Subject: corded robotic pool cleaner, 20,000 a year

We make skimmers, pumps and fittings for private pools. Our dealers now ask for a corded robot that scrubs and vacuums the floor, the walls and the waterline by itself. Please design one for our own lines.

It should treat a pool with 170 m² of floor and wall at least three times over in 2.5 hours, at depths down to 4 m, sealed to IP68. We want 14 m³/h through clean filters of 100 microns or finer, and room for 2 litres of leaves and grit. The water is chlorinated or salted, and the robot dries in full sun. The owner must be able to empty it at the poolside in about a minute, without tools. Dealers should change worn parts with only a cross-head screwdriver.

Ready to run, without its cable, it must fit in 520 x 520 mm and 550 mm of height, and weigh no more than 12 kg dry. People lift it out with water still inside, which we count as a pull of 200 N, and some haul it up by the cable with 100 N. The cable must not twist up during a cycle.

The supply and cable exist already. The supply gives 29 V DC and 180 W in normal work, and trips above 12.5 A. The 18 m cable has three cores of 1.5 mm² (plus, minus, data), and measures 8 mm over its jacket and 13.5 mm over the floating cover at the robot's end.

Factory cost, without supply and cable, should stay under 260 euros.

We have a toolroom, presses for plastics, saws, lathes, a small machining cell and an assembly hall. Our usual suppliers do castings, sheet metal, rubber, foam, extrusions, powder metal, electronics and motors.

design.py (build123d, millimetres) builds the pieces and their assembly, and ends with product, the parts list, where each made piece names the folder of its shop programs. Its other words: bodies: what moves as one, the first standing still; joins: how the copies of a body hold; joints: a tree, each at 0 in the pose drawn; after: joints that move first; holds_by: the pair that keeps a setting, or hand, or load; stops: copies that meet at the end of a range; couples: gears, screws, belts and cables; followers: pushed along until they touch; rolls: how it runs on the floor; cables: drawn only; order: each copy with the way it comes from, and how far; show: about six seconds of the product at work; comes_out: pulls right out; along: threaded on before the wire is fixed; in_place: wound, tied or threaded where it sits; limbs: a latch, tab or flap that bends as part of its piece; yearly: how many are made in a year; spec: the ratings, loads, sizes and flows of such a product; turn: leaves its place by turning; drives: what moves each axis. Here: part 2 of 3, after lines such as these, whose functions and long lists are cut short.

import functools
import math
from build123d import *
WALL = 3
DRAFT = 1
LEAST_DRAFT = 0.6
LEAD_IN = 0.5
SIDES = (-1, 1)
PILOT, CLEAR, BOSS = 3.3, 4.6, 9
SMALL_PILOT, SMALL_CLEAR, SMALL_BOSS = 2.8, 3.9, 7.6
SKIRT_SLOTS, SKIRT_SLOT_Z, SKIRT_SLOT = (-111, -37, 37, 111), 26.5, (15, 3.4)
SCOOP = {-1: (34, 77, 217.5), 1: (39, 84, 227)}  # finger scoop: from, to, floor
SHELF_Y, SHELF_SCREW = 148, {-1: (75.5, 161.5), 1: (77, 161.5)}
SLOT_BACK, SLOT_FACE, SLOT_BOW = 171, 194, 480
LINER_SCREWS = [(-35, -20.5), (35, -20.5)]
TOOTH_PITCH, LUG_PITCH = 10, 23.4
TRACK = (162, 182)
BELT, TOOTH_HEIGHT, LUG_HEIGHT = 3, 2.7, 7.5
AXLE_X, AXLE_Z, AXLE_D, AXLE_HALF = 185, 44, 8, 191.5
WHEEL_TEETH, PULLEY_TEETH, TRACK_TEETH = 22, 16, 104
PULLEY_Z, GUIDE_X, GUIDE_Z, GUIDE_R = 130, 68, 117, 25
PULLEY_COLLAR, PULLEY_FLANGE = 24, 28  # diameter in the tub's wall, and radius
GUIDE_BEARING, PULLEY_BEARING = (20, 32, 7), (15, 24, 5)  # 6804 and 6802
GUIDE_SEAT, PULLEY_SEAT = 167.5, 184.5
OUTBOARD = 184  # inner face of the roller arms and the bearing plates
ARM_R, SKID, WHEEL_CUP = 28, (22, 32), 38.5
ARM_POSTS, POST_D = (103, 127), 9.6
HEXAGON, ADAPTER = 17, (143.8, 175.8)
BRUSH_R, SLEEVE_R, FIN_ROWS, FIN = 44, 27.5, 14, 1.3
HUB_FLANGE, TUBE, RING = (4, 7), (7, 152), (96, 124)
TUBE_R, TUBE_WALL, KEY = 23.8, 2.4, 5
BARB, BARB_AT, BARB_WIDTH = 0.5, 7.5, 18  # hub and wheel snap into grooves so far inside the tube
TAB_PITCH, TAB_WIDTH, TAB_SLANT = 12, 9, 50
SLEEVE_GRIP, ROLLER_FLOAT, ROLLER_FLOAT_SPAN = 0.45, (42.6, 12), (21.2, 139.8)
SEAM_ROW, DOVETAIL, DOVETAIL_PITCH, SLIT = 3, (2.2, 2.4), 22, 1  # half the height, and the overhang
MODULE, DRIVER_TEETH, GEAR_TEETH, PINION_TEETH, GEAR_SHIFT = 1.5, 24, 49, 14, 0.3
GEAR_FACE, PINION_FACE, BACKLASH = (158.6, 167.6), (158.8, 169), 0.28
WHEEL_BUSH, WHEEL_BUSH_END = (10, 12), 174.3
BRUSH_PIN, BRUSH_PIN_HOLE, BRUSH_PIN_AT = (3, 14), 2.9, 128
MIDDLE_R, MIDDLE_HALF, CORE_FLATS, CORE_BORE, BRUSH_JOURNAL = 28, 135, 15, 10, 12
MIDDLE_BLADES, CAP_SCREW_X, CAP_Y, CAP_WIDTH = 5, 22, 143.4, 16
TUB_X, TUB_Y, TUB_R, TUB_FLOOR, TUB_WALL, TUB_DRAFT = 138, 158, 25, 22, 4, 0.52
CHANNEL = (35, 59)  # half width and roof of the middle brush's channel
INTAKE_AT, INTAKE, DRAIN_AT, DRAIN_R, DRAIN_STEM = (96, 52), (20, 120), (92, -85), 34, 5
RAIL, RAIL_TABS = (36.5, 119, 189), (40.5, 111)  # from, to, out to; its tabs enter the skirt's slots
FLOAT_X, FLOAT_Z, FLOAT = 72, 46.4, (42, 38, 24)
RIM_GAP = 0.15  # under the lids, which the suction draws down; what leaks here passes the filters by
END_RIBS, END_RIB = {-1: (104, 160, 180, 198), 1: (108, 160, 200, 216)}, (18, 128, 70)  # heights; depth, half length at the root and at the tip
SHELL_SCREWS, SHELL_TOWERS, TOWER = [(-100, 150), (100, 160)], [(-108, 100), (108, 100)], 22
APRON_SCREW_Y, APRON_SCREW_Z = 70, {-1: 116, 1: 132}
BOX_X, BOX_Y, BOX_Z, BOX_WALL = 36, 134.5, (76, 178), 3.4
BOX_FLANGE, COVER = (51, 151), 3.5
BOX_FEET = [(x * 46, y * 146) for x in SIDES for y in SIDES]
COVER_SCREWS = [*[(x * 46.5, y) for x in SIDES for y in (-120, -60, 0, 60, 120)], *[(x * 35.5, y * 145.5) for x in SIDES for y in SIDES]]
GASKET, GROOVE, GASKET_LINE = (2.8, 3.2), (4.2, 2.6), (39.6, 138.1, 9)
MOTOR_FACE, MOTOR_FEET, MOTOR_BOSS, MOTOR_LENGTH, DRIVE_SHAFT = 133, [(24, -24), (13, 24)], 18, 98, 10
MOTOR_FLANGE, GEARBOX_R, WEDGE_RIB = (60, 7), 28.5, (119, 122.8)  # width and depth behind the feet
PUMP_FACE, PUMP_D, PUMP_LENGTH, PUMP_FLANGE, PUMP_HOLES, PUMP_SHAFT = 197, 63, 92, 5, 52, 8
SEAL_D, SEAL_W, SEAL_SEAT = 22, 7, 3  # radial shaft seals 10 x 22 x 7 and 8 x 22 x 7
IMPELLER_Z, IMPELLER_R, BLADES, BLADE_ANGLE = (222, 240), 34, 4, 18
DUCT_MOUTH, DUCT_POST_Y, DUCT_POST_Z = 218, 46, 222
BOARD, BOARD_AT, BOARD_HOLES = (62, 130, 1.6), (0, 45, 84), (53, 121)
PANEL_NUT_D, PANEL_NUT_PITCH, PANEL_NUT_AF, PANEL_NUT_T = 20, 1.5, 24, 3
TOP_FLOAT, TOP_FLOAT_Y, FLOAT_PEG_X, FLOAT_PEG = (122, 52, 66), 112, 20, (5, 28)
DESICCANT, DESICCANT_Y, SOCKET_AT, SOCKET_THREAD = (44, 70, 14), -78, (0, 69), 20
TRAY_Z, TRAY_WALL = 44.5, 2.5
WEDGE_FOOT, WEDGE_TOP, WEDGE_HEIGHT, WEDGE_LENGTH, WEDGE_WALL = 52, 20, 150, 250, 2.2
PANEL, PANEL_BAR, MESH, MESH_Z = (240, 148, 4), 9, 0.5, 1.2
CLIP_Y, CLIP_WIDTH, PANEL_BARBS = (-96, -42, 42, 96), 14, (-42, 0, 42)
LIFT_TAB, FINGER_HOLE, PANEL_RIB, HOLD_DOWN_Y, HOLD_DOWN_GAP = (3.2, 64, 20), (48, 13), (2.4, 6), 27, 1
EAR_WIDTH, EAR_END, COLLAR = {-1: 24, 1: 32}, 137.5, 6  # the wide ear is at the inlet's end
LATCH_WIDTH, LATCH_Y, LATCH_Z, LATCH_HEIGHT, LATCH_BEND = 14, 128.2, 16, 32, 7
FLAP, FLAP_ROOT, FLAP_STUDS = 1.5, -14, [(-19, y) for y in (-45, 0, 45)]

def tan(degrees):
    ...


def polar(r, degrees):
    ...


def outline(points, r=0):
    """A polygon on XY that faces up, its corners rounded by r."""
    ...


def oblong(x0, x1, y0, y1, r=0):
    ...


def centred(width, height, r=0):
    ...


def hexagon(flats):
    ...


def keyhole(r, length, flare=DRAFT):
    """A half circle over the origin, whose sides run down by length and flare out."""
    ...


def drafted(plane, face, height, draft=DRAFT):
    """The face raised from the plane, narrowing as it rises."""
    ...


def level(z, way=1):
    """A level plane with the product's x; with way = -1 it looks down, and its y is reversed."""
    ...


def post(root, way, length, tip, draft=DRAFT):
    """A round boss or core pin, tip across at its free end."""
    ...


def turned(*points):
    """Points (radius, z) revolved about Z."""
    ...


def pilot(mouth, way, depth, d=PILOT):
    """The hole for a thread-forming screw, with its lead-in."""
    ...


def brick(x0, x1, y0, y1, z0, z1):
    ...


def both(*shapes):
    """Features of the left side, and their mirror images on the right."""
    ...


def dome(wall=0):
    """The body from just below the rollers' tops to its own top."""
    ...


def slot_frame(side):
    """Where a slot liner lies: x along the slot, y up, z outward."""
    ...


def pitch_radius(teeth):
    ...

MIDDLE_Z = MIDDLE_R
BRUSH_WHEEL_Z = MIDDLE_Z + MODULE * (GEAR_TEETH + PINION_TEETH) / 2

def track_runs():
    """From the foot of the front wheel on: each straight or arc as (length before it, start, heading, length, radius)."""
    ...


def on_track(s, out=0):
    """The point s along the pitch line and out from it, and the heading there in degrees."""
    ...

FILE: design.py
def make_track():
    """TPU of 95 Shore A, 4,500 N per unit strain. Stretched on, it pulls with 50 N, so that its slack side stays taut up to a pull of 100 N, 1.6 times the 64 N that its grip on dry ground asks."""
    runs, length = track_runs()

    def loop(out):
        ends = lambda run: [on_track(run[0] + run[3] * k / 2, out)[0] for k in range(3)]
        return Wire([Edge.make_three_point_arc(*ends(run)) if run[4] else Edge.make_line(*ends(run)[::2]) for run in runs])

    def places(count):
        return [Location(point, (0, 0, heading)) for point, heading in (on_track(length * k / count) for k in range(count))]

    tooth = outline([(-2.4, BELT / 2 - 0.6), (2.4, BELT / 2 - 0.6), (1.5, BELT / 2 + TOOTH_HEIGHT), (-1.5, BELT / 2 + TOOTH_HEIGHT)])
    lug = outline([(-2.2, 0), (2.2, 0), (3.2, -BELT / 2 - LUG_HEIGHT + 0.05), (-3.2, -BELT / 2 - LUG_HEIGHT + 0.05)])
    with BuildPart() as track:
        with BuildSketch():
            add(Face(loop(BELT / 2)))
            add(Face(loop(-BELT / 2)), mode=Mode.SUBTRACT)
            with Locations(*places(TRACK_TEETH)):
                add(tooth)
            with Locations(*places(round(length / LUG_PITCH))):
                add(lug)
        extrude(amount=(TRACK[1] - TRACK[0]) / 2, both=True)
    return track.part


def toothed_rim(teeth, z0, z1):
    """A rim for the track's inner teeth, with a gap on +x; it narrows toward z1."""
    r = pitch_radius(teeth) - BELT / 2
    root, step = r - TOOTH_HEIGHT - 0.4, 360 / teeth
    flanks = [(r, -2.9), (root, -1.8), (root, 1.8), (r, 2.9)]
    return drafted(level(z0, math.copysign(1, z1 - z0)), outline([polar(a, k * step + math.degrees(b / a)) for k in range(teeth) for a, b in flanks]), abs(z1 - z0), LEAST_DRAFT)


def gear_teeth(teeth, shift, z0, z1):
    """Involute teeth of 20 degrees, with a tooth on +x; they narrow toward z1."""
    r = MODULE * teeth / 2
    base = r * math.cos(math.radians(20))
    involute = lambda a: math.tan(math.acos(min(base / a, 1))) - math.acos(min(base / a, 1))

    def ring(z):
        less = abs(z - z0) * tan(LEAST_DRAFT)
        root, tip = r - MODULE * (1.25 - shift) - less, r + MODULE * (1 + shift) - less
        half = lambda a: math.degrees((MODULE * (math.pi / 2 + 2 * shift * tan(20)) - BACKLASH / 4 - 2 * less) / (2 * r) + involute(r) - involute(a))
        edges = []
        for k in range(teeth):
            up, down = ([polar(a, 360 * k / teeth + s * half(a)) for a in (root, (root + tip) / 2, tip)] for s in SIDES)
            edges += [Edge.make_three_point_arc(*up), Edge.make_line(up[2], down[2]), Edge.make_three_point_arc(*down[::-1]), Edge.make_line(down[0], polar(root, 360 * (k + 1) / teeth - half(root)))]
        return Pos(Z=z) * Wire(edges)

    return Solid.make_loft([ring(z0), ring(z1)], ruled=True)


def tube_radius(z):
    """The roller tube's outside, which grows outward by its draft."""
    return TUBE_R + (z - TUBE[0]) * tan(LEAST_DRAFT)


def tube_keys(play=0):
    """Four ribs along the tube, which drive the sleeves."""
    r, half = tube_radius(TUBE[1]), 2.3 + play
    rib = drafted(level(TUBE[1], -1), oblong(r - 4.2, r + 1.2 + play, -half, half), TUBE[1] - TUBE[0], LEAST_DRAFT)
    return [rib.rotate(Axis.Z, 45 + 90 * k) for k in range(4)]


def bead(z, way, play=0):
    """A barbed ring inside the tube's end at z, which came in that way; with play, its groove. Both flanks are ramps, so that the groove strips off its core."""
    r, at = tube_radius(z + way * BARB_AT) - TUBE_WALL, lambda depth: z + way * (BARB_AT + depth)
    return turned((r - 1, at(-1 - BARB - 2 * play)), (r + BARB + play, at(-play)), (r + BARB + play, at(0.6 + play)), (r - 1, at(3.2 + play)))


def barbs(z, way):
    """Two stretches of that ring, between the keys."""
    return bead(z, way).intersect(brick(-BARB_WIDTH / 2, BARB_WIDTH / 2, -40, 40, 0, 200)).solids()


def make_roller_tube():
    z0, z1 = TUBE
    with BuildPart() as tube:
        add(post((0, 0, z1), (0, 0, -1), z1 - z0, 2 * TUBE_R, LEAST_DRAFT))
        add(tube_keys())
        add(post((0, 0, z1), (0, 0, -1), z1 - z0, 2 * (TUBE_R - TUBE_WALL), LEAST_DRAFT), mode=Mode.SUBTRACT)
        for z, way in ((z0, 1), (z1, -1)):  # groove and notches for the barbs and keys of hub and wheel
            add(bead(z, way, 0.1), mode=Mode.SUBTRACT)
            with PolarLocations(0, 2):
                add(drafted(level(z, way), oblong(15, 30, -KEY / 2 - 0.25, KEY / 2 + 0.25), 6, 2), mode=Mode.SUBTRACT)
    return tube.part


def make_inner_hub():
    z0, z1 = HUB_FLANGE
    seat, bore = tube_radius(z1) - TUBE_WALL, AXLE_D / 2 + 0.12
    with BuildPart() as hub:
        add(turned((bore + LEAD_IN, z0 - 1.5), (bore + 2.5, z0 - 1.5), (bore + 2.6, z0), (32, z0), (33, z0 + 1), (33, z1), (seat, z1), (seat - 0.15, z1 + 12), (seat - 2.1, z1 + 12), (seat - 2.4, z1), (bore + 2.6, z1), (bore + 2.4, z1 + 14), (bore + 0.17, z1 + 14), (bore, z0 - 1)))
        add(barbs(z1, 1))
        with PolarLocations(0, 2):
            add(drafted(level(z1), oblong(seat - 1, seat + 2.2, -KEY / 2, KEY / 2), 5.5, 2))
    return hub.part


def make_end_wheel():
    z0, web, z1, cup = TUBE[1], TRACK[0] - 1.5, TRACK[1] + 0.5, WHEEL_CUP
    seat, bore, rim = tube_radius(z0) - TUBE_WALL, AXLE_D / 2 + 0.12, pitch_radius(WHEEL_TEETH) - 7
    with BuildPart() as wheel:
        add(toothed_rim(WHEEL_TEETH, web, z1))
        add(post((0, 0, z1), (0, 0, -1), z1 - web, 2 * rim), mode=Mode.SUBTRACT)
        add(turned((bore + LEAD_IN, z0 - 4), (bore + 2.4, z0 - 4), (bore + 2.6, web - 2.6), (seat - 2.6, web - 2.6), (seat - 2.3, z0 - 12), (seat - 0.2, z0 - 12), (seat - 0.02, z0), (seat + 1.6, z0), (seat + 1.7, web - 2.6), (cup - 2.8, web - 2.6), (cup - 2.6, z0), (cup - 1.2, z0), (cup - 0.2, z0 + 1.5), (cup, web - 1.5), (cup - 1.4, web), (bore + 2.8, web), (bore + 2.3, z1 + 1), (bore + 0.35, z1 + 1), (bore, z0 - 3.5)))
        add(barbs(z0, -1))
        with PolarLocations(0, 2):
            add(drafted(level(z0 + 1, -1), oblong(seat - 1, seat + 1.5, -KEY / 2, KEY / 2), 6.5, 2))
        with PolarLocations(0, 6):
            add(drafted(level(web), oblong(bore + 1.5, rim + 1, -0.9, 0.9), z1 - web - 4, LEAST_DRAFT))
    return wheel.part


def sleeve_seam(z0, z1):
    """The dovetailed slit along +y, at which a sleeve is unbuttoned and peeled off its tube."""
    (half, overhang), count = DOVETAIL, max(round((z1 - z0) / DOVETAIL_PITCH), 1)
    pitch, line = (z1 - z0) / count, []
    for k in range(count):
        line += [(s * half, z0 + pitch * (k + t) + d * overhang / 2) for s, t, d in ((-1, 0.25, 1), (1, 0.25, -1), (1, 0.75, 1), (-1, 0.75, -1))]
    edge = Wire.make_polygon([(-half, z0 - 2), *line, (-half, z1 + 2)], close=False)
    return drafted(Plane.XZ.offset(-SLEEVE_R - 0.5), Face(edge.offset_2d(SLIT / 2)), 8, 0)


def make_sleeve(z0, z1, blades):
    """A mat that is wrapped round the tube: rows of long blades, slit into pieces, and between them rows of short tabs that slant left and right in turn.
    It is moulded round, not flat"""
    length, count = (z1 - z0) / blades, int((z1 - z0 - 1) / TAB_PITCH)
    blade = Solid.make_loft([Plane.YZ.offset(r).location * centred(t, length - gap).outer_wire() for r, t, gap in ((SLEEVE_R - 1, FIN + 0.5, 1), (BRUSH_R, FIN - 0.3, 1.2))], ruled=True)
    tab = Solid.make_loft([Plane.YZ.offset(r).location * centred(t, w).outer_wire() for r, t, w in ((SLEEVE_R - 1, FIN + 0.4, TAB_WIDTH), (BRUSH_R - 2, FIN - 0.2, TAB_WIDTH - 0.8))], ruled=True)
    with BuildPart() as sleeve:
        add(turned((tube_radius(z0) - SLEEVE_GRIP, z0), (SLEEVE_R, z0), (SLEEVE_R, z1), (tube_radius(z1) - SLEEVE_GRIP, z1)))
        add([Rot(Z=360 * row / FIN_ROWS) * Pos(Z=z0 + length * (k + 0.5)) * blade for row in range(FIN_ROWS) for k in range(blades)])
        add([Rot(Z=360 * (row + 0.5) / FIN_ROWS) * Pos(Z=(z0 + z1) / 2 + TAB_PITCH * (k - (count - 1) / 2)) * Rot(X=TAB_SLANT * (-1) ** row) * tab for row in range(FIN_ROWS) if row != SEAM_ROW for k in range(count)])
        add([*tube_keys(0.1), sleeve_seam(z0, z1)], mode=Mode.SUBTRACT)
    return sleeve.part


def make_brush_sleeve():
    return make_sleeve(HUB_FLANGE[1], RING[0], 3)


def make_end_sleeve():
    return make_sleeve(RING[1], TUBE[1], 1)


def make_climbing_ring():
    with BuildPart() as ring:
        with BuildSketch(Plane.XY.offset(RING[0])):
            Circle(BRUSH_R)
            Circle(tube_radius(RING[0]), mode=Mode.SUBTRACT)
        extrude(amount=RING[1] - RING[0])
    return ring.part


def make_roller_float():
    """Closed-cell foam, shut in the roller's tube between hub and wheel."""
    with BuildPart() as core:
        with BuildSketch(Plane.XY.offset(ROLLER_FLOAT_SPAN[0])):
            Circle(ROLLER_FLOAT[0] / 2)
            Circle(ROLLER_FLOAT[1] / 2, mode=Mode.SUBTRACT)
        extrude(amount=ROLLER_FLOAT_SPAN[1] - ROLLER_FLOAT_SPAN[0])
    return core.part


def make_axle():
    with BuildPart() as axle:
        Cylinder(AXLE_D / 2, 2 * AXLE_HALF)
    return axle.part


def make_roller_arm():
    """Carries the axle's end outside the track; x runs from the axle toward the chassis. Its skid shows under the skirt."""
    z0, z1 = OUTBOARD, OUTBOARD + WALL
    posts = [(AXLE_X - x, 0) for x in ARM_POSTS]
    oval = lambda less: Wire([Edge.make_ellipse(SKID[0] - less, SKID[1] - less)])
    with BuildPart() as arm:
        with BuildSketch(Plane.XY.offset(z0)):
            Circle(ARM_R)
            with Locations(posts[0]):
                Circle(10)
            make_hull()
            Ellipse(*SKID)
        extrude(amount=WALL)
        for s in SIDES:
            add(drafted(level(z1), outline([(16, s * 21.2), (posts[0][0] + 1, s * 6.5), (posts[0][0] + 1.5, s * 8.6), (16.5, s * 23.3)]), 3))
            skid = (Face(oval(0.2), [oval(2.8)]) & oblong(1, 13, 0, s * 40)).face()
            add(drafted(level(z1), skid, 4.5, 2))
        add(post((0, 0, z1), (0, 0, 1), AXLE_HALF + 2.8 - z1, AXLE_D + 5))
        add(turned((0, z0), (AXLE_D / 2 + LEAD_IN, z0), (AXLE_D / 2 + 0.05, z0 + LEAD_IN), (AXLE_D / 2 + 0.05, AXLE_HALF + 0.3), (0, AXLE_HALF + 0.3)), mode=Mode.SUBTRACT)
        with Locations(*posts):
            add(turned((POST_D / 2 + 0.15, z0), (POST_D / 2 + 0.3, z0 - 2.5), (POST_D / 2 + 2, z0 - 2.5), (POST_D / 2 + 2.1, z0)))
            add(post((0, 0, z0), (0, 0, 1), WALL, CLEAR, 0), mode=Mode.SUBTRACT)
    return arm.part


def make_drive_pulley():
    """From the tub outward: a collar that closes the hole in its wall, a gear for the middle brush, the track's teeth, a flange and the bearing's seat."""
    (z0, web), z1, hub, floor = GEAR_FACE, TRACK[1] + 0.2, PULLEY_COLLAR / 2, ADAPTER[1] + 0.3
    bore, _, width = PULLEY_BEARING
    r, top, rim, nose = bore / 2 + 0.02, PULLEY_SEAT + width, pitch_radius(PULLEY_TEETH) - 7.2, TUB_Y - TUB_WALL
    with BuildPart() as pulley:
        add(gear_teeth(DRIVER_TEETH, GEAR_SHIFT, web + 0.4, z0))
        add(toothed_rim(PULLEY_TEETH, z1, web + 0.4))
        add(turned((0, z1), (PULLEY_FLANGE - 1, z1), (PULLEY_FLANGE, z1 + 0.5), (PULLEY_FLANGE, z1 + 1.4), (0, z1 + 1.4)))
        add(post((0, 0, z1 + 1.4), (0, 0, -1), z1 - web - 1.5, 2 * rim), mode=Mode.SUBTRACT)
        add(post((0, 0, z0), (0, 0, 1), web + 0.4 - z0, 2 * hub + 4.4), mode=Mode.SUBTRACT)
        add(turned((0, nose), (hub - LEAD_IN, nose), (hub - 0.05, nose + LEAD_IN), (hub + 0.15, web + 1), (hub + 0.15, web + 2), (hub - 0.05, floor + 2.5), (r + 1.4, floor + 2.5), (r + 1.3, PULLEY_SEAT), (r, PULLEY_SEAT), (r, top - LEAD_IN), (r - LEAD_IN, top), (0, top)))
        add(drafted(level(nose), hexagon(HEXAGON + 0.5), floor - nose, LEAST_DRAFT), mode=Mode.SUBTRACT)
        add(post((0, 0, top), (0, 0, -1), top - floor - 2.5, 10.4), mode=Mode.SUBTRACT)
    return pulley.part


def make_hex_adapter():
    with BuildPart() as adapter:
        with BuildSketch(Plane.XY.offset(ADAPTER[0])):
            RegularPolygon(HEXAGON / 2, 6, major_radius=False)
            fillet(vertices(), 1)
            add(flatted(DRIVE_SHAFT + 0.06), mode=Mode.SUBTRACT)
        extrude(amount=ADAPTER[1] - ADAPTER[0])
    return adapter.part


def make_guide_wheel():
    z0, z1, seat = TRACK[0] - 1, TRACK[1] + 1, GUIDE_BEARING[1] / 2 - 0.03
    web, lip = GUIDE_SEAT - 2.5, GUIDE_SEAT + GUIDE_BEARING[2] + 0.1  # the bearing snaps in behind the lip
    top = lip + 2
    with BuildPart() as wheel:
        add(turned((seat - 1.1, web), (GUIDE_R - 2.6, web), (GUIDE_R - 2.5, z0), (GUIDE_R - 0.5, z0), (GUIDE_R, web), (GUIDE_R, GUIDE_SEAT), (GUIDE_R - 0.17, z1), (GUIDE_R - 2.4, z1), (GUIDE_R - 2.7, GUIDE_SEAT), (seat + 2.7, GUIDE_SEAT), (seat + 2.5, top), (seat + LEAD_IN, top), (seat - 0.4, lip + 0.8), (seat - 0.4, lip + 0.4), (seat, lip), (seat, GUIDE_SEAT), (seat - 1.2, GUIDE_SEAT)))
    return wheel.part


def make_bearing_plate():
    """The clear three-lobed plate that ties the pulley's bearing to the guide posts. y = 0 is the pulley's axis."""
    z0, z1, drop = OUTBOARD, OUTBOARD + 2.5, GUIDE_Z - PULLEY_Z
    seat, cup, top = PULLEY_BEARING[1] / 2, GUIDE_SEAT + GUIDE_BEARING[2], PULLEY_SEAT + PULLEY_BEARING[2]
    posts = [(s * GUIDE_X, drop) for s in SIDES]
    with BuildPart() as plate:
        with BuildSketch(Plane.XY.offset(z0)):
            Circle(29)
            with Locations(*posts):
                Circle(22)
            with Locations((0, drop - 5)):
                Rectangle(2 * GUIDE_X, 34)
        extrude(amount=z1 - z0)
        add(drafted(level(z1), oblong(-GUIDE_X + 12, GUIDE_X - 12, drop - 19, drop - 17), 3))
        add(post((0, 0, z1), (0, 0, 1), top + 2.8 - z1, 2 * seat + 5))
        add(turned((0, z0), (seat + LEAD_IN, z0), (seat + 0.07, z0 + LEAD_IN), (seat + 0.01, top), (seat - 1.3, top), (seat - 1.5, top + 0.8), (0, top + 0.8)), mode=Mode.SUBTRACT)
        with Locations(*posts):
            add(post((0, 0, z0), (0, 0, -1), z0 - cup, GUIDE_BEARING[0] + 3))
            add(post((0, 0, z1), (0, 0, -1), z1 - cup - 2.5, GUIDE_BEARING[0] - 2), mode=Mode.SUBTRACT)
            add(post((0, 0, z1), (0, 0, -1), 14, CLEAR, 0), mode=Mode.SUBTRACT)
    return plate.part


def make_side_float():
    with BuildPart() as block:
        add(drafted(level(0), centred(FLOAT[0], FLOAT[1], 4), FLOAT[2]))
        add(post((0, 0, FLOAT[2]), (0, 0, -1), 1.5, 20, 10), mode=Mode.SUBTRACT)
    return block.part


# ---------------------------------------------------------------- middle brush


def make_brush_wheel():
    """The idler between the left pulley's gear and the brush's pinion: the brush turns with the rollers, 2.4 times as fast, and 0.7 N m on it are 67 N on the teeth."""
    (z0, z1), end, bore = GEAR_FACE, WHEEL_BUSH_END - 0.3, WHEEL_BUSH[1] / 2 + 0.08
    rim, web = MODULE * GEAR_TEETH / 2 - 5.6, z0 + 2.5
    with BuildPart() as wheel:
        add(gear_teeth(GEAR_TEETH, -GEAR_SHIFT, z0, z1))
        add(post((0, 0, z1), (0, 0, -1), z1 - web, 2 * rim), mode=Mode.SUBTRACT)
        add(turned((0, TUB_Y + 0.1), (bore + 2.6, TUB_Y + 0.1), (bore + 2.7, web), (bore + 2.5, end), (0, end)))
        with PolarLocations(0, 8):
            add(drafted(level(web), oblong(bore + 2, rim + 0.5, -0.9, 0.9), z1 - web - 0.5, LEAST_DRAFT))
        add(turned((0, TUB_Y), (bore + 0.7, TUB_Y), (bore + 0.15, TUB_Y + 0.7), (bore, end), (0, end)), mode=Mode.SUBTRACT)
    return wheel.part


def make_wheel_bush():
    """The stainless sleeve on which the brush wheel runs."""
    with BuildPart() as bush:
        with BuildSketch(Plane.XY.offset(TUB_Y)):
            Circle(WHEEL_BUSH[1] / 2)
            Circle(WHEEL_BUSH[0] / 2, mode=Mode.SUBTRACT)
        extrude(amount=WHEEL_BUSH_END - TUB_Y)
    return bush.part


def brush_pin_hole():
    return post((0, -CORE_FLATS, BRUSH_PIN_AT), (0, 1, 0), 2 * CORE_FLATS, BRUSH_PIN_HOLE, 0)


def make_brush_pin():
    with BuildPart() as pin:
        Cylinder(BRUSH_PIN[0] / 2, BRUSH_PIN[1], align=(Align.CENTER, Align.CENTER, Align.MIN))
    return pin.part


def brush_stub(end):
    """A journal, whose hexagon is pressed into the brush's core."""
    r = BRUSH_JOURNAL / 2
    spigot = drafted(level(MIDDLE_HALF, -1), hexagon(CORE_BORE + 0.08), 14, LEAST_DRAFT)
    return turned((0, MIDDLE_HALF), (r - 0.14, MIDDLE_HALF), (r - 0.14 + (end - MIDDLE_HALF) * tan(LEAST_DRAFT), end), (0, end)).fuse(spigot).cut(post((0, 0, MIDDLE_HALF - 14), (0, 0, 1), 13, 5.2))


def make_brush_pinion():
    z0, z1 = PINION_FACE
    with BuildPart() as pinion:
        add(brush_stub(z0))
        add(gear_teeth(PINION_TEETH, GEAR_SHIFT, z0, z1))
        add(post((0, 0, z1), (0, 0, -1), z1 - MIDDLE_HALF - 2, 6, LEAST_DRAFT), mode=Mode.SUBTRACT)
        add(post((0, 0, z1), (0, 0, -1), z1 - z0 - WALL, 11.5), mode=Mode.SUBTRACT)
        add(brush_pin_hole(), mode=Mode.SUBTRACT)
    return pinion.part


def make_brush_journal():
    """The tub's right wall keeps it in the core."""
    end = TUB_Y - TUB_WALL
    with BuildPart() as journal:
        add(brush_stub(end))
        add(post((0, 0, end), (0, 0, -1), end - MIDDLE_HALF - 2, 5.8, LEAST_DRAFT), mode=Mode.SUBTRACT)
    return journal.part


def make_brush_core():
    with BuildPart() as core:
        with BuildSketch():
            RegularPolygon(CORE_FLATS / 2, 6, major_radius=False)
            RegularPolygon(CORE_BORE / 2, 6, major_radius=False, mode=Mode.SUBTRACT)
        extrude(amount=MIDDLE_HALF, both=True)
        add(brush_pin_hole(), mode=Mode.SUBTRACT)
    return core.part


def make_middle_sleeve():
    length = MIDDLE_HALF / MIDDLE_BLADES
    blade = outline([(CORE_FLATS / 2 + 1, -1), (MIDDLE_R, -0.5), (MIDDLE_R, 0.5), (CORE_FLATS / 2 + 1, 1)])
    with BuildPart() as sleeve:
        with BuildSketch():
            Circle(CORE_FLATS / 2 + 3)
            RegularPolygon(CORE_FLATS / 2 - 0.1, 6, major_radius=False, mode=Mode.SUBTRACT)
        extrude(amount=MIDDLE_HALF)
        add([Rot(Z=60 * row + 30) * drafted(level(length * k + 0.6), blade, length - 1.2, 0) for row in range(6) for k in range(MIDDLE_BLADES)])
    return sleeve.part


def cap_bore():
    """The bore of the right brush cap, which widens outward with its journal."""
    return post((0, CAP_WIDTH / 2 + 1, 0), (0, -1, 0), CAP_WIDTH + 2, BRUSH_JOURNAL - 0.05, LEAST_DRAFT)


def make_brush_cap():
    """A closed bearing for one end of the middle brush, so that no journal runs on the chassis; z = 0 is the brush's axis."""
    with BuildPart() as cap:
        Cylinder(BRUSH_JOURNAL / 2 + WALL, 20, rotation=(90, 0, 0))
        add(drafted(level(0, -1), centred(30, CAP_WIDTH), 12).fuse(drafted(level(0), centred(30, CAP_WIDTH), 12)), mode=Mode.INTERSECT)
        add(drafted(level(0, -1), centred(2 * CAP_SCREW_X + 12, CAP_WIDTH, 4), WALL))
        add(cap_bore(), mode=Mode.SUBTRACT)
        with GridLocations(2 * CAP_SCREW_X, 0, 2, 1):
            Cylinder(CLEAR / 2, 10, mode=Mode.SUBTRACT)
    return cap.part


# ---------------------------------------------------------------- chassis


def tub_wall(z):
    """The tub's walls are upright outside, and thin upward by the core's draft."""
    return TUB_WALL - (z - TUB_FLOOR - WALL) * tan(TUB_DRAFT)


def brush_channel(grown=0):
    half, roof = CHANNEL[0] + grown, CHANNEL[1] + grown
    section = outline([(-half - 1.5, 0), (half + 1.5, 0), (half - 1.5, roof - 13), (half - 16, roof), (16 - half, roof), (1.5 - half, roof - 13)], 6)
    trough = Plane.XZ.location * Solid.extrude(Pos(Z=-TUB_Y) * section, (0, 0, 2 * TUB_Y))
    return trough.intersect(drafted(level(TUB_FLOOR - 1 + grown), centred(100, 2 * (TUB_Y - 3.2 + grown / 2)), 50, LEAST_DRAFT)).solid()


def liner_screws():
    """Where the slot liners are screwed on, in x and z."""
    return [(p.X, p.Z) for p in ((slot_frame(-1) * Pos(*at)).position for at in LINER_SCREWS)]


def screw_post(x, z, out_to, depth=16):
    """A post on the left wall, with the hole for a screw."""
    return post((x, 8 - TUB_Y, z), (0, -1, 0), out_to - TUB_Y + 8, POST_D, LEAST_DRAFT).cut(pilot((x, -out_to, z), (0, 1, 0), depth))


def chassis_side():
    """What stands on the outside of the left wall."""
    wall, (bore, _, width) = Plane.XZ.offset(TUB_Y - 1), GUIDE_BEARING
    r, top, rail = bore / 2 - 0.02, GUIDE_SEAT + width - 0.1, SKIRT_SLOT_Z - 1.5
    guide_post = turned((0, TUB_Y - 1), (r + 1.9, TUB_Y - 1), (r + 1.7, GUIDE_SEAT), (r, GUIDE_SEAT), (r, top - LEAD_IN), (r - LEAD_IN, top), (r - 2.4, top), (r - 2.6, TUB_Y), (4.3, TUB_Y), (4.1, top), (0, top)).cut(pilot((0, 0, top), (0, 0, -1), 15.5))
    features = [post((x, 1 - TUB_Y, z), (0, -1, 0), SLOT_BACK - TUB_Y + 1, POST_D, LEAST_DRAFT) for x, z in liner_screws()]
    for end in SIDES:
        span = lambda x0, x1, z0, z1: oblong(min(end * x0, end * x1), max(end * x0, end * x1), z0, z1)
        features += [Pos(end * GUIDE_X, 0, GUIDE_Z) * Plane.XZ.location * guide_post, *(screw_post(end * x, AXLE_Z, OUTBOARD, depth) for x, depth in zip(ARM_POSTS, (27, 31)))]
        features += [drafted(wall.offset(-5), span(ARM_POSTS[0] + 4, ARM_POSTS[1] - 4, AXLE_Z - 1.3, AXLE_Z + 1.3), OUTBOARD - TUB_Y + 2, LEAST_DRAFT)]
        gussets = [(x, AXLE_Z + 3.5, AXLE_Z + 15) for x in ARM_POSTS] + [(ARM_POSTS[0], rail + 1.5, AXLE_Z - 3.5), (ARM_POSTS[1], AXLE_Z - 15, AXLE_Z - 3.5)]  # the rollers' load bends these posts
        features += [drafted(wall.offset(-7), span(x - 1.4, x + 1.4, z0, z1), OUTBOARD - TUB_Y + 4, LEAST_DRAFT) for x, z0, z1 in gussets]
        features += [drafted(wall.offset(-1), span(RAIL[0], RAIL[1], rail, rail + 3), RAIL[2] - TUB_Y + 2, LEAST_DRAFT)]
        pocket = lambda grown: Pos(end * FLOAT_X, FLOAT_Z) * centred(FLOAT[0] + 2 * grown, FLOAT[1] + 2 * grown, 4 + grown)
        features += [drafted(wall, pocket(2.1), 17, LEAST_DRAFT).cut(drafted(wall.offset(1), pocket(-0.5), 17, -LEAST_DRAFT))]
        x, y = SHELF_SCREW[end]
        features += [drafted(wall, span(x - BOSS / 2, x + BOSS / 2, SCOOP[end][2] - WALL - 15, SCOOP[end][2] - WALL + 0.2), y + BOSS / 2 - TUB_Y + 1)]
    features += [drafted(wall.offset(RAIL[2] - TUB_Y), oblong(e * x - 3.4, e * x + 3.4, rail + 0.35, rail + 2.65), 6, LEAST_DRAFT) for x in RAIL_TABS for e in SIDES]
    return features + [post((x, 1 - TUB_Y, z), (0, -1, 0), TOWER + 1, POST_D, LEAST_DRAFT) for x, z in SHELL_TOWERS]


def chassis_side_holes():
    """The holes through the left wall."""
    holes = [post((0, -TUB_Y - 1, PULLEY_Z), (0, 1, 0), 7, PULLEY_COLLAR + 0.3), *(post((x, -TUB_Y - 1, z), (0, 1, 0), 7, CLEAR, 0) for x, z in SHELL_SCREWS)]
    holes += [pilot((x, -SLOT_BACK, z), (0, 1, 0), 14) for x, z in liner_screws()]
    return holes + [post((x, -TUB_Y - TOWER - 1, z), (0, 1, 0), TOWER + 7, CLEAR, LEAST_DRAFT) for x, z in SHELL_TOWERS]


def chassis_end_holes(end):
    return [post((end * (TUB_X + TOWER + 1), s * APRON_SCREW_Y, APRON_SCREW_Z[end]), (-end, 0, 0), TOWER + 7, CLEAR, LEAST_DRAFT) for s in SIDES]


def chassis_underside():
    """The channel of the middle brush, less the seats and bosses that hang in it; and the cores of the motor unit's posts."""
    arch = lambda r, y, length: drafted(Plane.XZ.offset(y), Pos(0, MIDDLE_Z) * keyhole(r, 8, 2), length, 0)
    seats = [*both(arch(BRUSH_JOURNAL / 2 + WALL + 0.05, CAP_Y - 4, 8)), arch(BRUSH_JOURNAL / 2 + 1, TUB_Y - 6, 7)]  # for the caps; the pinion's shaft passes the left wall freely
    hung = [drafted(level(CHANNEL[1] + 2, -1), oblong(-CAP_SCREW_X + 3, CAP_SCREW_X - 3, CAP_Y - 1.7, CAP_Y + 1.7), CHANNEL[1] + 2 - MIDDLE_Z, LEAST_DRAFT)]
    hung += [post((s * CAP_SCREW_X, -CAP_Y, CHANNEL[1] + 2), (0, 0, -1), CHANNEL[1] + 2 - MIDDLE_Z, BOSS, LEAST_DRAFT).cut(pilot((s * CAP_SCREW_X, -CAP_Y, MIDDLE_Z), (0, 0, 1), 33)) for s in SIDES]
    cores = [post((x, y, TUB_FLOOR - 1), (0, 0, 1), 32, 5, LEAST_DRAFT) for x, y in BOX_FEET]
    return [brush_channel().cut(*both(*hung)), *seats, *cores]


def chassis_room():
    """The inside of the tub, less what stands on its floor."""
    floor, top = TUB_FLOOR + WALL, 262
    thin = tub_wall(top)
    room = drafted(level(top, -1), centred(2 * (TUB_X - thin), 2 * (TUB_Y - thin), TUB_R - thin), top - floor, TUB_DRAFT)
    feet = BOX_Z[0] - COVER
    posts = [post((x, y, floor - 1), (0, 0, 1), feet - floor + 1, POST_D - 1, LEAST_DRAFT).cut(pilot((x, y, feet), (0, 0, -1), 16)) for x, y in BOX_FEET]
    x, y = INTAKE_AT
    half = [drafted(level(floor - 1), Pos(x, y) * centred(INTAKE[0] + 6, INTAKE[1] + 6, 5), TRAY_Z - floor + 1), drafted(level(floor - 1), oblong(x - 26, x + 26, -119.2, -116.8), TRAY_Z - floor + 1)]
    half += [drafted(level(floor - 1), oblong(x + a - 1.5, x + a + 1.5, *sorted((s * (WEDGE_LENGTH / 2 + 3.3), s * (TUB_Y - 2.5)))), 62, LEAST_DRAFT) for s, ear in EAR_WIDTH.items() for a in (-ear / 2 - 1.7, ear / 2 + 1.7)]
    return room.cut(brush_channel(WALL), *posts, *half, *(f.rotate(Axis.Z, 180) for f in half))

def chassis_floor_holes():
    x, y = DRAIN_AT
    half = [drafted(level(TUB_FLOOR - 1), Pos(*INTAKE_AT) * centred(INTAKE[0] + 0.8, INTAKE[1] + 0.8, 2.8), TRAY_Z - TUB_FLOOR + 1)]
    half[0] = half[0].fuse(drafted(level(TUB_FLOOR - 1), Pos(*INTAKE_AT) * centred(INTAKE[0] + 6.8, INTAKE[1] + 6.8, 5.8), 3.5, 45))  # the intake's flared mouth
    half += [post((x + a, y + b, TUB_FLOOR - 1), (0, 0, 1), WALL + 1, d, 0) for (a, b), d in [((0, 0), DRAIN_STEM), *((polar(19, 60 * k), 14) for k in range(6))]]
    return [*half, *(h.rotate(Axis.Z, 180) for h in half)]


def shelf_seats():
    """The room for the top frame's left shelves, with the holes for their screws."""
    seats = []
    for end, (x, y) in SHELF_SCREW.items():
        x0, x1, floor = SCOOP[end]
        seat = drafted(level(262, -1), oblong(*sorted((end * (x0 - 4.4), end * (x1 + 5.2))), 140, 168), 262 - floor + WALL)
        seats += [seat.fuse(pilot((end * x, -y, floor - WALL), (0, 0, -1), 13.6))]
    return seats


def end_rib(end, z):
    """Keeps an end wall, and its rim under the lid, from bowing under the suction."""
    depth, root, tip = END_RIB
    return Solid.make_loft([(Plane.YZ.offset(end * x).location * Pos(0, z) * centred(2 * half, t)).outer_wire() for x, half, t in ((TUB_X - 1, root, 2.5), (TUB_X + depth, tip, 2))], ruled=True)


def make_chassis():
    """A tub: the motor unit stands in its middle, a cartridge at each end, and the running gear on its outer walls."""
    with BuildPart() as chassis:
        with BuildSketch(Plane.XY.offset(TUB_FLOOR)):
            RectangleRounded(2 * TUB_X, 2 * TUB_Y, TUB_R)
        extrude(amount=260 - TUB_FLOOR)
        fillet(edges().group_by(Axis.Z)[0], 2)
        add(brick(-150, 150, -170, 170, 150, 270).cut(dome(WALL + RIM_GAP)), mode=Mode.SUBTRACT)  # the rim follows the lids
        add(both(*chassis_side()))
        add(screw_post(0, BRUSH_WHEEL_Z, WHEEL_BUSH_END))
        for end in SIDES:
            add([end_rib(end, z) for z in END_RIBS[end]])
            plane = Plane((end * (TUB_X - 1), 0, AXLE_Z), (0, end, 0), (end, 0, 0))
            add(drafted(plane, centred(4.6, 30), AXLE_X + 9 - TUB_X, LEAST_DRAFT))  # steadies the axle between the roller's halves
            add(axle_seat(end), mode=Mode.SUBTRACT)
            add([post((end * (TUB_X - 1), s * APRON_SCREW_Y, APRON_SCREW_Z[end]), (end, 0, 0), TOWER + 1, POST_D, LEAST_DRAFT) for s in SIDES])
        add(chassis_room(), mode=Mode.SUBTRACT)
        for hollow in chassis_underside():
            add(hollow, mode=Mode.SUBTRACT)
        add([*both(*chassis_side_holes(), *shelf_seats()), *chassis_end_holes(-1), *chassis_end_holes(1), *chassis_floor_holes()], mode=Mode.SUBTRACT)
    return chassis.part


def axle_seat(end):
    return drafted(Plane.XZ.offset(-5), Pos(end * AXLE_X, AXLE_Z) * Rot(Z=90 * end) * keyhole(AXLE_D / 2 + 0.1, 12, 3), 10, 0)


def make_drain_disc():
    """An umbrella valve under the floor: suction shuts it, and it lets the water out when the robot is lifted."""
    r = DRAIN_STEM / 2
    with BuildPart() as disc:
        add(turned((0, -2.6), (6, -2.6), (DRAIN_R, -1.2), (DRAIN_R, 0), (r, 0), (r, WALL), (r + 0.8, WALL), (r + 0.8, WALL + 0.8), (r - 1, WALL + 4), (0, WALL + 4)))
    return disc.part


# ---------------------------------------------------------------- motor unit


def gasket_loop(width):
    x, y, r = GASKET_LINE
    return (centred(2 * x + width, 2 * y + width, r + width / 2) - centred(2 * x - width, 2 * y - width, r - width / 2)).face()


def motor_feet():
    return [(s * x, z) for x, z in MOTOR_FEET for s in SIDES]


def pump_holes():
    return [(a * PUMP_HOLES / 2, b * PUMP_HOLES / 2) for a in SIDES for b in SIDES]


def seal_hub(seals):
    return SEAL_SEAT + seals * SEAL_W + 0.3


def seal_bore(seals):
    """From a motor's face outward: its pilot, a shoulder, and the seat of the shaft's seals."""
    r, end = SEAL_D / 2, seal_hub(seals)
    return turned((0, 0), (MOTOR_BOSS / 2 + 0.1, 0), (MOTOR_BOSS / 2 + 0.1, SEAL_SEAT), (r - 0.04 - 0.06 * seals, SEAL_SEAT), (r - 0.04, end - LEAD_IN), (r + LEAD_IN, end), (0, end))


def drive_bore():
    """The only hole in the left end of the motor box."""
    return Pos(0, -MOTOR_FACE, PULLEY_Z) * Plane.XZ.location * seal_bore(1)


def turret(wall, z0):
    """The pump motor's square room, or with wall its outside, from z0 up."""
    return drafted(level(z0), centred(PUMP_D + 2 + 2 * wall, PUMP_D + 2 + 2 * wall, 5 + wall), PUMP_FACE + wall - z0)


def box_room():
    z0, z1 = BOX_Z
    roof, half = z1 - BOX_WALL, MOTOR_FLANGE[0] / 2
    room = drafted(level(z0), centred(2 * BOX_X, 2 * BOX_Y, 5), roof - z0, TUB_DRAFT).fuse(turret(0, z1 - 5))
    seat = lambda z: Plane((0, -MOTOR_FACE - 0.04, PULLEY_Z + z), (1, 0, 0), (0, -1, tan(TUB_DRAFT)))
    ribs = [drafted(seat(z), outline([(x - 4, -5), (x + 4, -5), (x + 5, 80), (x - 5, 80)]), 3, 0) for x, z in motor_feet()]  # the motor's feet stand on them
    for s in SIDES:
        hung = lambda x0, x1, y0, y1, to: drafted(level(roof + 1, -1), oblong(*sorted((s * x0, s * x1)), y0, y1), roof + 1 - to, LEAST_DRAFT)
        ribs += [hung(half + 0.3, BOX_X + 2, *WEDGE_RIB, z0 + 5), hung(half - 9, half - 6, WEDGE_RIB[1] + 3.4, BOX_Y + 1, PULLEY_Z + half + 0.05)]  # behind the wedge; on the flange, against its torque
    return room.cut(*both(*ribs))


def make_motor_wedge():
    """A fork, pushed up between a gear motor's flange and two ribs of the box; the cover keeps it there. z = 0 bears on the flange, and y = 0 is the motor's axis."""
    foot, top = BOX_Z[0] + 2.85 - PULLEY_Z, MOTOR_FLANGE[0] / 2 - 2
    thick = lambda y: MOTOR_FACE - MOTOR_FLANGE[1] - WEDGE_RIB[1] + (BOX_Z[1] - BOX_WALL + 1 - PULLEY_Z - y) * tan(LEAST_DRAFT)
    with BuildPart() as wedge:
        with BuildSketch():
            add(outline([(0.3 - BOX_X, foot), (BOX_X - 0.3, foot), (BOX_X - 1.2, top), (1.2 - BOX_X, top)], 1.5))
            add(Rot(Z=180) * keyhole(GEARBOX_R + 0.15, top + 1, LEAST_DRAFT), mode=Mode.SUBTRACT)
        extrude(amount=5, taper=DRAFT)
        add(drafted(Plane.YZ.offset(-40), outline([(foot, 0), (top, 0), (top, thick(top) - 0.8), (top - 3, thick(top - 3)), (foot, thick(foot))]), 80, 0), mode=Mode.INTERSECT)
    return wedge.part


def make_motor_box():
    """Open downward. The gear motors are wedged against its ends, and the pump motor is screwed to blind bosses: only the three shafts and the socket pierce it."""
    z0, z1 = BOX_Z
    with BuildPart() as box:
        add(drafted(level(z0), centred(2 * (BOX_X + BOX_WALL), 2 * (BOX_Y + BOX_WALL), 5 + BOX_WALL), z1 - z0, TUB_DRAFT))
        fillet(edges().group_by(Axis.Z)[-1], 3)
        add(drafted(level(z0), centred(2 * BOX_FLANGE[0], 2 * BOX_FLANGE[1], 5), COVER))
        add(drafted(level(z0), centred(2 * GASKET_LINE[0] + 7, 2 * GASKET_LINE[1] + 7, GASKET_LINE[2] + 3), COVER + 2, 8))
        add([post((x, y, z0), (0, 0, 1), 14, SMALL_BOSS) for x, y in COVER_SCREWS])
        slope = outline([(BOX_Y, z0 + 1), (BOX_FLANGE[1] - 0.2, z0 + 1), (BOX_FLANGE[1] - 0.2, z0 + COVER), (BOX_Y, z0 + COVER + 1)])
        add(both(drafted(Plane.YZ.offset(-31), slope, 62, 0)))  # draft for the slides
        add(turret(BOX_WALL, z1 - BOX_WALL))
        add([post((0, 0, PUMP_FACE), (0, 0, 1), seal_hub(2), SEAL_D + 6), *(post((x, y, PUMP_FACE), (0, 0, 1), 15.5, BOSS) for x, y in pump_holes())])
        add(both(post((0, -DUCT_POST_Y, z1), (0, 0, 1), DUCT_POST_Z - z1, SMALL_BOSS, LEAST_DRAFT), drafted(level(z1), oblong(-1.2, 1.2, -DUCT_POST_Y, -PUMP_D / 2 - 2), PUMP_FACE - z1)))
        add([post((e * FLOAT_PEG_X, s * TOP_FLOAT_Y, z1), (0, 0, 1), FLOAT_PEG[1], FLOAT_PEG[0], LEAST_DRAFT) for e in SIDES for s in SIDES])
        add(both(post((0, -BOX_Y, PULLEY_Z), (0, -1, 0), MOTOR_FACE + seal_hub(1) - BOX_Y, SEAL_D + 6)))
        add(box_room(), mode=Mode.SUBTRACT)
        add(drafted(level(z0), gasket_loop(GROOVE[0]), GROOVE[1], 0), mode=Mode.SUBTRACT)
        add([*both(drive_bore()), Pos(Z=PUMP_FACE) * seal_bore(2), post((*SOCKET_AT, z1 + 1), (0, 0, -1), 6, SOCKET_THREAD + 0.3)], mode=Mode.SUBTRACT)
        add([*(pilot((x, y, PUMP_FACE), (0, 0, 1), 12.5) for x, y in pump_holes()), *both(pilot((0, -DUCT_POST_Y, DUCT_POST_Z), (0, 0, -1), 17, SMALL_PILOT), post((0, -DUCT_POST_Y, z1 - BOX_WALL), (0, 0, 1), 27, 3.4, LEAST_DRAFT))], mode=Mode.SUBTRACT)
        add([*(pilot((x, y, z0), (0, 0, 1), 11.5, SMALL_PILOT) for x, y in COVER_SCREWS), *(post((x, y, z0), (0, 0, 1), 7, CLEAR, 0) for x, y in BOX_FEET)], mode=Mode.SUBTRACT)
    return box.part


def board_holes():
    return [(a * BOARD_HOLES[0] / 2, b * BOARD_HOLES[1] / 2) for a in SIDES for b in (-1, 0, 1)]


def make_box_cover():
    """Its z = 0 is the gasket face."""
    lift = BOARD_AT[2] - BOX_Z[0]
    with BuildPart() as cover:
        add(drafted(level(0, -1), centred(2 * BOX_FLANGE[0], 2 * BOX_FLANGE[1], 5), COVER))
        with BuildSketch():  # a rim that finds the box, and ribs against the water's pressure
            RectangleRounded(2 * BOX_X - 0.6, 2 * BOX_Y - 0.6, 4.7)
            RectangleRounded(2 * BOX_X - 4.6, 2 * BOX_Y - 4.6, 2.7, mode=Mode.SUBTRACT)
            with Locations(*[(0, y) for y in (-30, 8, 34, 62, 90, 118)]):
                Rectangle(2 * BOX_X - 3, 2)
        extrude(amount=2.8)
        for x, y in board_holes():
            add(post((BOARD_AT[0] + x, BOARD_AT[1] + y, 0), (0, 0, 1), lift, 6.6))
            add(pilot((BOARD_AT[0] + x, BOARD_AT[1] + y, lift), (0, 0, -1), lift + 1.5, 2.4), mode=Mode.SUBTRACT)
        pocket = lambda grown: Pos(0, DESICCANT_Y) * centred(DESICCANT[0] + 2 * grown, DESICCANT[1] + 2 * grown, 3 + grown)
        add(drafted(level(0), pocket(1.8), 11).cut(drafted(level(0), pocket(-0.6), 11, -DRAFT)))  # the desiccant is wedged in it
        add([post((x, y, 0), (0, 0, -1), COVER, d, 0) for holes, d in ((COVER_SCREWS, SMALL_CLEAR), (BOX_FEET, CLEAR)) for x, y in holes], mode=Mode.SUBTRACT)
    return cover.part


def make_box_gasket():
    with BuildPart() as gasket:
        extrude(gasket_loop(GASKET[0]), GASKET[1], dir=(0, 0, 1))
    return gasket.part


def flatted(d):
    """A shaft's section with its flat, 1 deep, toward +x."""
    return (Face(Wire.make_circle(d / 2)) & oblong(-d, d / 2 - 1, -d, d)).face()


def make_gear_motor():
    """Bought: square flange on four feet, gearbox, 52 mm can and Hall encoder. Its feet stand on z = 0."""
    with BuildPart() as motor:
        with BuildSketch(Plane.XY.offset(-1.5)):
            RectangleRounded(MOTOR_FLANGE[0], MOTOR_FLANGE[0], 5)
        extrude(amount=1.5 - MOTOR_FLANGE[1])
        add([post((x, y, 0), (0, 0, -1), 2, 8, 0) for x, y in motor_feet()])
        add(turned((0, 2.8), (MOTOR_BOSS / 2, 2.8), (MOTOR_BOSS / 2, -2), (GEARBOX_R, -2), (GEARBOX_R, -32), (26, -32), (26, -86), (23, -88), (23, 2 - MOTOR_LENGTH), (21, -MOTOR_LENGTH), (0, -MOTOR_LENGTH)))
        add(post((0, 0, 3), (0, 0, -1), 23, DRIVE_SHAFT + 0.06, 0), mode=Mode.SUBTRACT)
    return motor.part


def make_gear_motor_shaft():
    shoulder = ADAPTER[0] - MOTOR_FACE
    with BuildPart() as shaft:
        add(post((0, 0, -19.9), (0, 0, 1), shoulder + 19.9, DRIVE_SHAFT, 0))
        extrude(Pos(Z=shoulder) * flatted(DRIVE_SHAFT), 9.7, dir=(0, 0, 1))
        chamfer(edges().group_by(Axis.Z)[-1], LEAD_IN)
    return shaft.part


def make_pump_motor():
    """Bought: a 63 mm can on a square flange, with the brush holders on its end cap. Its face is z = 0."""
    r = PUMP_D / 2
    with BuildPart() as motor:
        add(turned((0, 2.8), (MOTOR_BOSS / 2, 2.8), (MOTOR_BOSS / 2, 0), (r - 1, 0), (r, -1), (r, 7 - PUMP_LENGTH), (r - 1, 6 - PUMP_LENGTH), (13, 6 - PUMP_LENGTH), (13, -PUMP_LENGTH), (0, -PUMP_LENGTH)))
        add(brick(-r + 1, r - 1, -5, 5, 1 - PUMP_LENGTH, 7 - PUMP_LENGTH))
        with BuildSketch():
            RectangleRounded(PUMP_D + 0.4, PUMP_D + 0.4, 5)
            with Locations(*pump_holes()):
                Circle(CLEAR / 2, mode=Mode.SUBTRACT)
        extrude(amount=-PUMP_FLANGE)
        add(post((0, 0, 3), (0, 0, -1), 83, PUMP_SHAFT + 0.06, 0), mode=Mode.SUBTRACT)
    return motor.part


def make_pump_shaft():
    z0, z1 = (z - PUMP_FACE for z in IMPELLER_Z)
    with BuildPart() as shaft:
        add(post((0, 0, -79.9), (0, 0, 1), z0 + 79.9, PUMP_SHAFT, 0))
        extrude(Pos(Z=z0) * flatted(PUMP_SHAFT), z1 - z0 - WALL, dir=(0, 0, 1))
        add(post((0, 0, z1), (0, 0, -1), 15, 4, 0), mode=Mode.SUBTRACT)
    return shaft.part


def blade_plane(k):
    """The middle of an impeller blade; z = 0 is the hub's foot. Turning anticlockwise, seen from above, its low edge leads."""
    return Rot(Z=360 * k / BLADES) * Pos(Z=(IMPELLER_Z[1] - IMPELLER_Z[0]) / 2) * Rot(X=-BLADE_ANGLE)


def make_impeller():
    """At 2800 rpm it asks 0.21 N m, draws 16 m3/h through the filters, and its jet, 1.5 m/s through the grille, presses the robot on with 6 N."""
    height = IMPELLER_Z[1] - IMPELLER_Z[0]
    blade = Solid.extrude(Pos(Z=-1.1) * outline([(6, -4.5), (IMPELLER_R + 4, -21), (IMPELLER_R + 4, 21), (6, 4.5)]), (0, -2.2 * tan(BLADE_ANGLE), 2.2))
    with BuildPart() as impeller:
        add([blade_plane(k) * blade for k in range(BLADES)])
        Cylinder(IMPELLER_R, 3 * height, mode=Mode.INTERSECT)
        add(turned((0, 0), (6.9, 0), (7.1, height / 2), (6.9, height - 1), (6.2, height), (0, height)))
        add(drafted(level(0), flatted(PUMP_SHAFT + 0.34), height - WALL, LEAST_DRAFT), mode=Mode.SUBTRACT)
        add(post((0, 0, height), (0, 0, -1), WALL, 4.3, 0), mode=Mode.SUBTRACT)
    return impeller.part


def make_top_float():
    """Closed-cell foam, pressed on two pegs of the motor box. With all its floats the robot weighs under 2 N in water, which the jet's 6 N hold on a wall."""
    with BuildPart() as block:
        with BuildSketch():
            RectangleRounded(*TOP_FLOAT[:2], 4)
        extrude(amount=TOP_FLOAT[2], taper=LEAST_DRAFT)
        with GridLocations(2 * FLOAT_PEG_X, 0, 2, 1):
            add(post((0, 0, 0), (0, 0, 1), FLOAT_PEG[1] + 1, FLOAT_PEG[0] - 0.6, LEAST_DRAFT), mode=Mode.SUBTRACT)
    return block.part


def make_control_board():
    with BuildPart() as board:
        with BuildSketch():
            Rectangle(*BOARD[:2])
            with Locations(*board_holes()):
                Circle(1.6, mode=Mode.SUBTRACT)
        extrude(amount=BOARD[2])
    return board.part


def make_desiccant():
    with BuildPart() as bag:
        Box(*DESICCANT, align=(Align.CENTER, Align.CENTER, Align.MIN))
        fillet(edges(), 3)
    return bag.part


def make_socket():
    """Bought: a sealed three-pole panel socket with its O-ring in the flange. The panel's face is z = 0."""
    r = SOCKET_THREAD / 2
    with BuildPart() as socket:
        add(turned((0, -10), (r, -10), (r, 0), (13.5, 0), (13.5, 3), (r, 3), (r, 15), (0, 15)))
    return socket.part


def make_panel_nut():
    r, c = PANEL_NUT_D / 2, 0.2 * PANEL_NUT_PITCH  # thread drawn at its major diameter, with a small lead-in
    rise = 0.052 * PANEL_NUT_AF  # the corners are turned off at 30 degrees on the outer face
    with BuildPart() as nut:
        with BuildSketch(Plane.XZ):
            with BuildLine():
                Polyline((r + c, 0), (0.58 * PANEL_NUT_AF, 0), (0.58 * PANEL_NUT_AF, PANEL_NUT_T - rise), (0.49 * PANEL_NUT_AF, PANEL_NUT_T), (r + c, PANEL_NUT_T), (r, PANEL_NUT_T - c), (r, c), close=True)
            make_face()
        revolve(axis=Axis.Z)
        with BuildSketch():
            RegularPolygon(PANEL_NUT_AF / 2, 6, major_radius=False)
        extrude(amount=PANEL_NUT_T, mode=Mode.INTERSECT)
    return nut.part


def make_plug():
    """Bought: the cable's keyed plug with its locking collar. z = 0 is the socket's face."""
    r = SOCKET_THREAD / 2
    with BuildPart() as plug:
        add(turned((r, -11), (13.5, -11), (13.5, 5), (10.5, 7), (10.5, 22), (8.5, 30), (0, 30), (0, 0), (r, 0)))
    return plug.part


# ---------------------------------------------------------------- filter cartridges; z = 0 is the foot of the wedge

WEDGE_LEAN = math.degrees(math.atan((WEDGE_FOOT - WEDGE_TOP) / 2 / WEDGE_HEIGHT))
PANEL_OPENING = (PANEL[0] - 2 * PANEL_BAR, PANEL[1] - 2 * PANEL_BAR)


def wedge_face(side):
    """The middle of one of the wedge's two big faces, z outward."""
    c, s = polar(1, WEDGE_LEAN)
    return Plane((side * (WEDGE_FOOT + WEDGE_TOP) / 4, 0, WEDGE_HEIGHT / 2), (0, side, 0), (side * c, 0, s))


def wedge(wall=0):
    """The wedge, or the room inside its wall."""
    foot, height = WEDGE_FOOT / 2 - wall, WEDGE_HEIGHT - wall
    top = foot - height * tan(WEDGE_LEAN)
    with BuildPart(mode=Mode.PRIVATE) as body:
        with BuildSketch(Plane.XZ):
            Polygon((-foot, 0), (foot, 0), (top, height), (-top, height), align=None)
        extrude(amount=WEDGE_LENGTH, both=True)
        add(drafted(level(0), centred(2 * WEDGE_FOOT, WEDGE_LENGTH - 2 * wall), WEDGE_HEIGHT, LEAST_DRAFT), mode=Mode.INTERSECT)
        fillet(edges().group_by(Axis.Z)[1], 3.2 - wall)
    return body.part


def wedge_windows():
    return [drafted(wedge_face(s).offset(-WEDGE_WALL - 0.6), centred(PANEL_OPENING[0] + 3.6, PANEL_OPENING[1] + 3.6, 3), WEDGE_WALL + 1.2, -WEDGE_LEAN - 2) for s in SIDES]


def finger_hole():
    return drafted(Plane.YZ.offset(-2.5), Pos(0, WEDGE_HEIGHT + 1 + FINGER_HOLE[1] / 2) * centred(*FINGER_HOLE, 5), 5, -DRAFT)


def make_cartridge_frame():
    with BuildPart() as frame:
        add(wedge())
        for s in SIDES:  # the floor's latches hook over these ledges
            add(drafted(level(0), Pos(0, s * (WEDGE_LENGTH / 2 + 0.5)) * centred(LATCH_WIDTH, 3.2), LATCH_Z, LEAST_DRAFT))
        add(drafted(level(WEDGE_HEIGHT), centred(*LIFT_TAB[:2]), LIFT_TAB[2]))  # a loop to lift it by
        add(finger_hole(), mode=Mode.SUBTRACT)
        add(wedge(WEDGE_WALL), mode=Mode.SUBTRACT)
        add(wedge_windows(), mode=Mode.SUBTRACT)
    return frame.part


def latch_window():
    """The room under the left latch's barb, through the floor."""
    return drafted(level(-TRAY_WALL), oblong(-LATCH_WIDTH / 2 - 0.4, LATCH_WIDTH / 2 + 0.4, -LATCH_Y - 0.2, -WEDGE_LENGTH / 2 - 0.3), LATCH_Z + TRAY_WALL + 0.05, LEAST_DRAFT)


def floor_latch():
    """The left latch; a thumb bends it outward."""
    y, barb = -LATCH_Y, -WEDGE_LENGTH / 2 - 0.7
    side = outline([(y - 2.3, 0), (y, 0), (y, LATCH_Z), (barb, LATCH_Z), (barb - 0.05, LATCH_Z + 0.8), (y, LATCH_Z + 5), (y - 0.6, LATCH_HEIGHT), (y - 1.95, LATCH_HEIGHT)])
    return drafted(Plane.YZ.offset(-LATCH_WIDTH), side, 2 * LATCH_WIDTH, 0).intersect(drafted(level(0), Pos(0, y) * centred(LATCH_WIDTH, 12), LATCH_HEIGHT, LEAST_DRAFT)).solid()


def make_cartridge_floor():
    """It is unlatched by hand to empty the cartridge. Its rims hold the panels' lower edges, its collar goes over the tub's intake,
    and its unequal ears run between the tub's guide ribs one way round only."""
    width, length = WEDGE_FOOT + 2 * PANEL[2] - 0.1, WEDGE_LENGTH + 0.6
    port = lambda grown, z: Pos(0, INTAKE_AT[1], z) * centred(INTAKE[0] + 2 * grown, INTAKE[1] + 2 * grown, 2 + grown)
    rim = outline([(width / 2, 0), (width / 2 + 2.2, 0), (width / 2 + 2.1, 9), (width / 2 + 1, 9), (width / 2 + 0.1, 6)])
    with BuildPart() as tray:
        with BuildSketch():
            RectangleRounded(width + 4.8, length + 4.6, 4)
            for s, ear in EAR_WIDTH.items():
                add(oblong(-ear / 2, ear / 2, *sorted((0, s * EAR_END)), 4))
        extrude(amount=-TRAY_WALL)
        with PolarLocations(0, 2):
            add(drafted(Plane.XZ.offset(-length / 2 + 2), rim, length - 4, 0).intersect(drafted(level(0), centred(2 * width, length - 4), 9)).solid())
        add(Solid.make_loft([port(grown, -TRAY_WALL - z).outer_wire() for grown, z in ((4.7, 0), (4.6, COLLAR))], ruled=True))
        add(Solid.make_loft([port(grown, -TRAY_WALL - z).outer_wire() for grown, z in ((2.75, 0), (2.85, COLLAR - 2), (3.9, COLLAR))], ruled=True), mode=Mode.SUBTRACT)
        add(both(floor_latch()))
        add(both(latch_window()), mode=Mode.SUBTRACT)
        with BuildSketch():
            with Locations((0, INTAKE_AT[1])):
                RectangleRounded(INTAKE[0] - 1, INTAKE[1] - 1, 2.5)
                with Locations(*FLAP_STUDS):
                    Circle(1.75)
        extrude(amount=-TRAY_WALL, mode=Mode.SUBTRACT)
    return tray.part


def make_intake_flap():
    with BuildPart() as flap:
        extrude(oblong(FLAP_STUDS[0][0] - 3.5, INTAKE[0] / 2 + 3, -INTAKE[1] / 2 - 4, INTAKE[1] / 2 + 4, 3), FLAP, dir=(0, 0, 1))
        with Locations(*FLAP_STUDS):
            add(turned((0, 0), (1.75, 0), (1.75, -TRAY_WALL), (2.4, -TRAY_WALL), (2.4, -TRAY_WALL - 0.6), (1, -TRAY_WALL - 3.5), (0, -TRAY_WALL - 3.5)))
    return flap.part


def make_filter_mesh():
    """Spunbond polyester, 0.5 thick, rated 70 microns."""
    with BuildPart() as mesh:
        with BuildSketch(Plane.XY.offset(MESH_Z)):
            RectangleRounded(PANEL_OPENING[0] + 7, PANEL_OPENING[1] + 7, 3)
        extrude(amount=MESH)
    return mesh.part


def make_filter_panel():
    """A frame and eight spokes, moulded over the mesh. Its lip enters the wedge's window, and three barbs on each side hold it there against the flow."""
    width, height = PANEL_OPENING
    lip, inside = width / 2 + 1.8, -WEDGE_WALL - 0.05
    barb = outline([(lip - 1.8, -1), (lip, -1), (lip, inside), (lip + 0.7, inside), (lip + 0.7, inside - 0.5), (lip - 0.6, inside - 2.4), (lip - 1.7, inside - 2.4)])
    mesh = make_filter_mesh()
    with BuildPart() as panel:
        with BuildSketch(Plane.XY.offset(MESH_Z + MESH)):
            Rectangle(width + 2, 4)
            Rectangle(4, height + 2)
            for s in SIDES:
                Rectangle(math.hypot(width, height) + 2, 4, rotation=s * math.degrees(math.atan2(height, width)))
        extrude(amount=PANEL[2] - MESH_Z - MESH)
        add(drafted(level(0), (centred(*PANEL[:2], 4) - centred(width, height, 1.5)).face(), PANEL[2], 0))
        add(drafted(level(0, -1), (centred(width + 3.6, height + 3.6, 3) - centred(width, height, 1.5)).face(), 1.8, 0))
        with PolarLocations(0, 2):
            add([drafted(Plane.XZ.offset(y - 7), barb, 14, 0) for y in PANEL_BARBS])
        with Locations(*[(s * (PANEL[0] / 2 - 2), 0) for s in SIDES]):  # stiffen the sides against a full filter's pressure
            add(drafted(level(PANEL[2]), oblong(-PANEL_RIB[0] / 2, PANEL_RIB[0] / 2, 9 - PANEL[1] / 2, PANEL[1] / 2 - 3), PANEL_RIB[1]))
        add(mesh, mode=Mode.SUBTRACT)
    return panel.part


def make_panel_clip():
    """Straddles the wedge's top, and snaps under the top bars of both panels."""
    face = wedge_face(1)
    edge = lambda up, out: ((p := face.from_local_coords((0, up, PANEL[2] + out))).X, p.Z - WEDGE_HEIGHT)
    bar, top = PANEL_OPENING[1] / 2 - 0.1, edge(PANEL[1] / 2 + 1, 0)[0]
    half = [(top, 0), edge(bar, 0), edge(bar - 0.2, -1.2), edge(bar - 0.8, -1.2), edge(bar - 4.2, 0.6), edge(bar - 4.2, 1.7), (top + 1.6, 1), (top + 0.6, 2)]
    inner, outer = half[:5], half[5:]
    points = [*inner, *outer, *((-x, z) for x, z in outer[::-1]), *((-x, z) for x, z in inner[::-1])]
    with BuildPart() as clip:
        extrude(outline(points), CLIP_WIDTH / 2, both=True, taper=LEAST_DRAFT)
    return clip.part
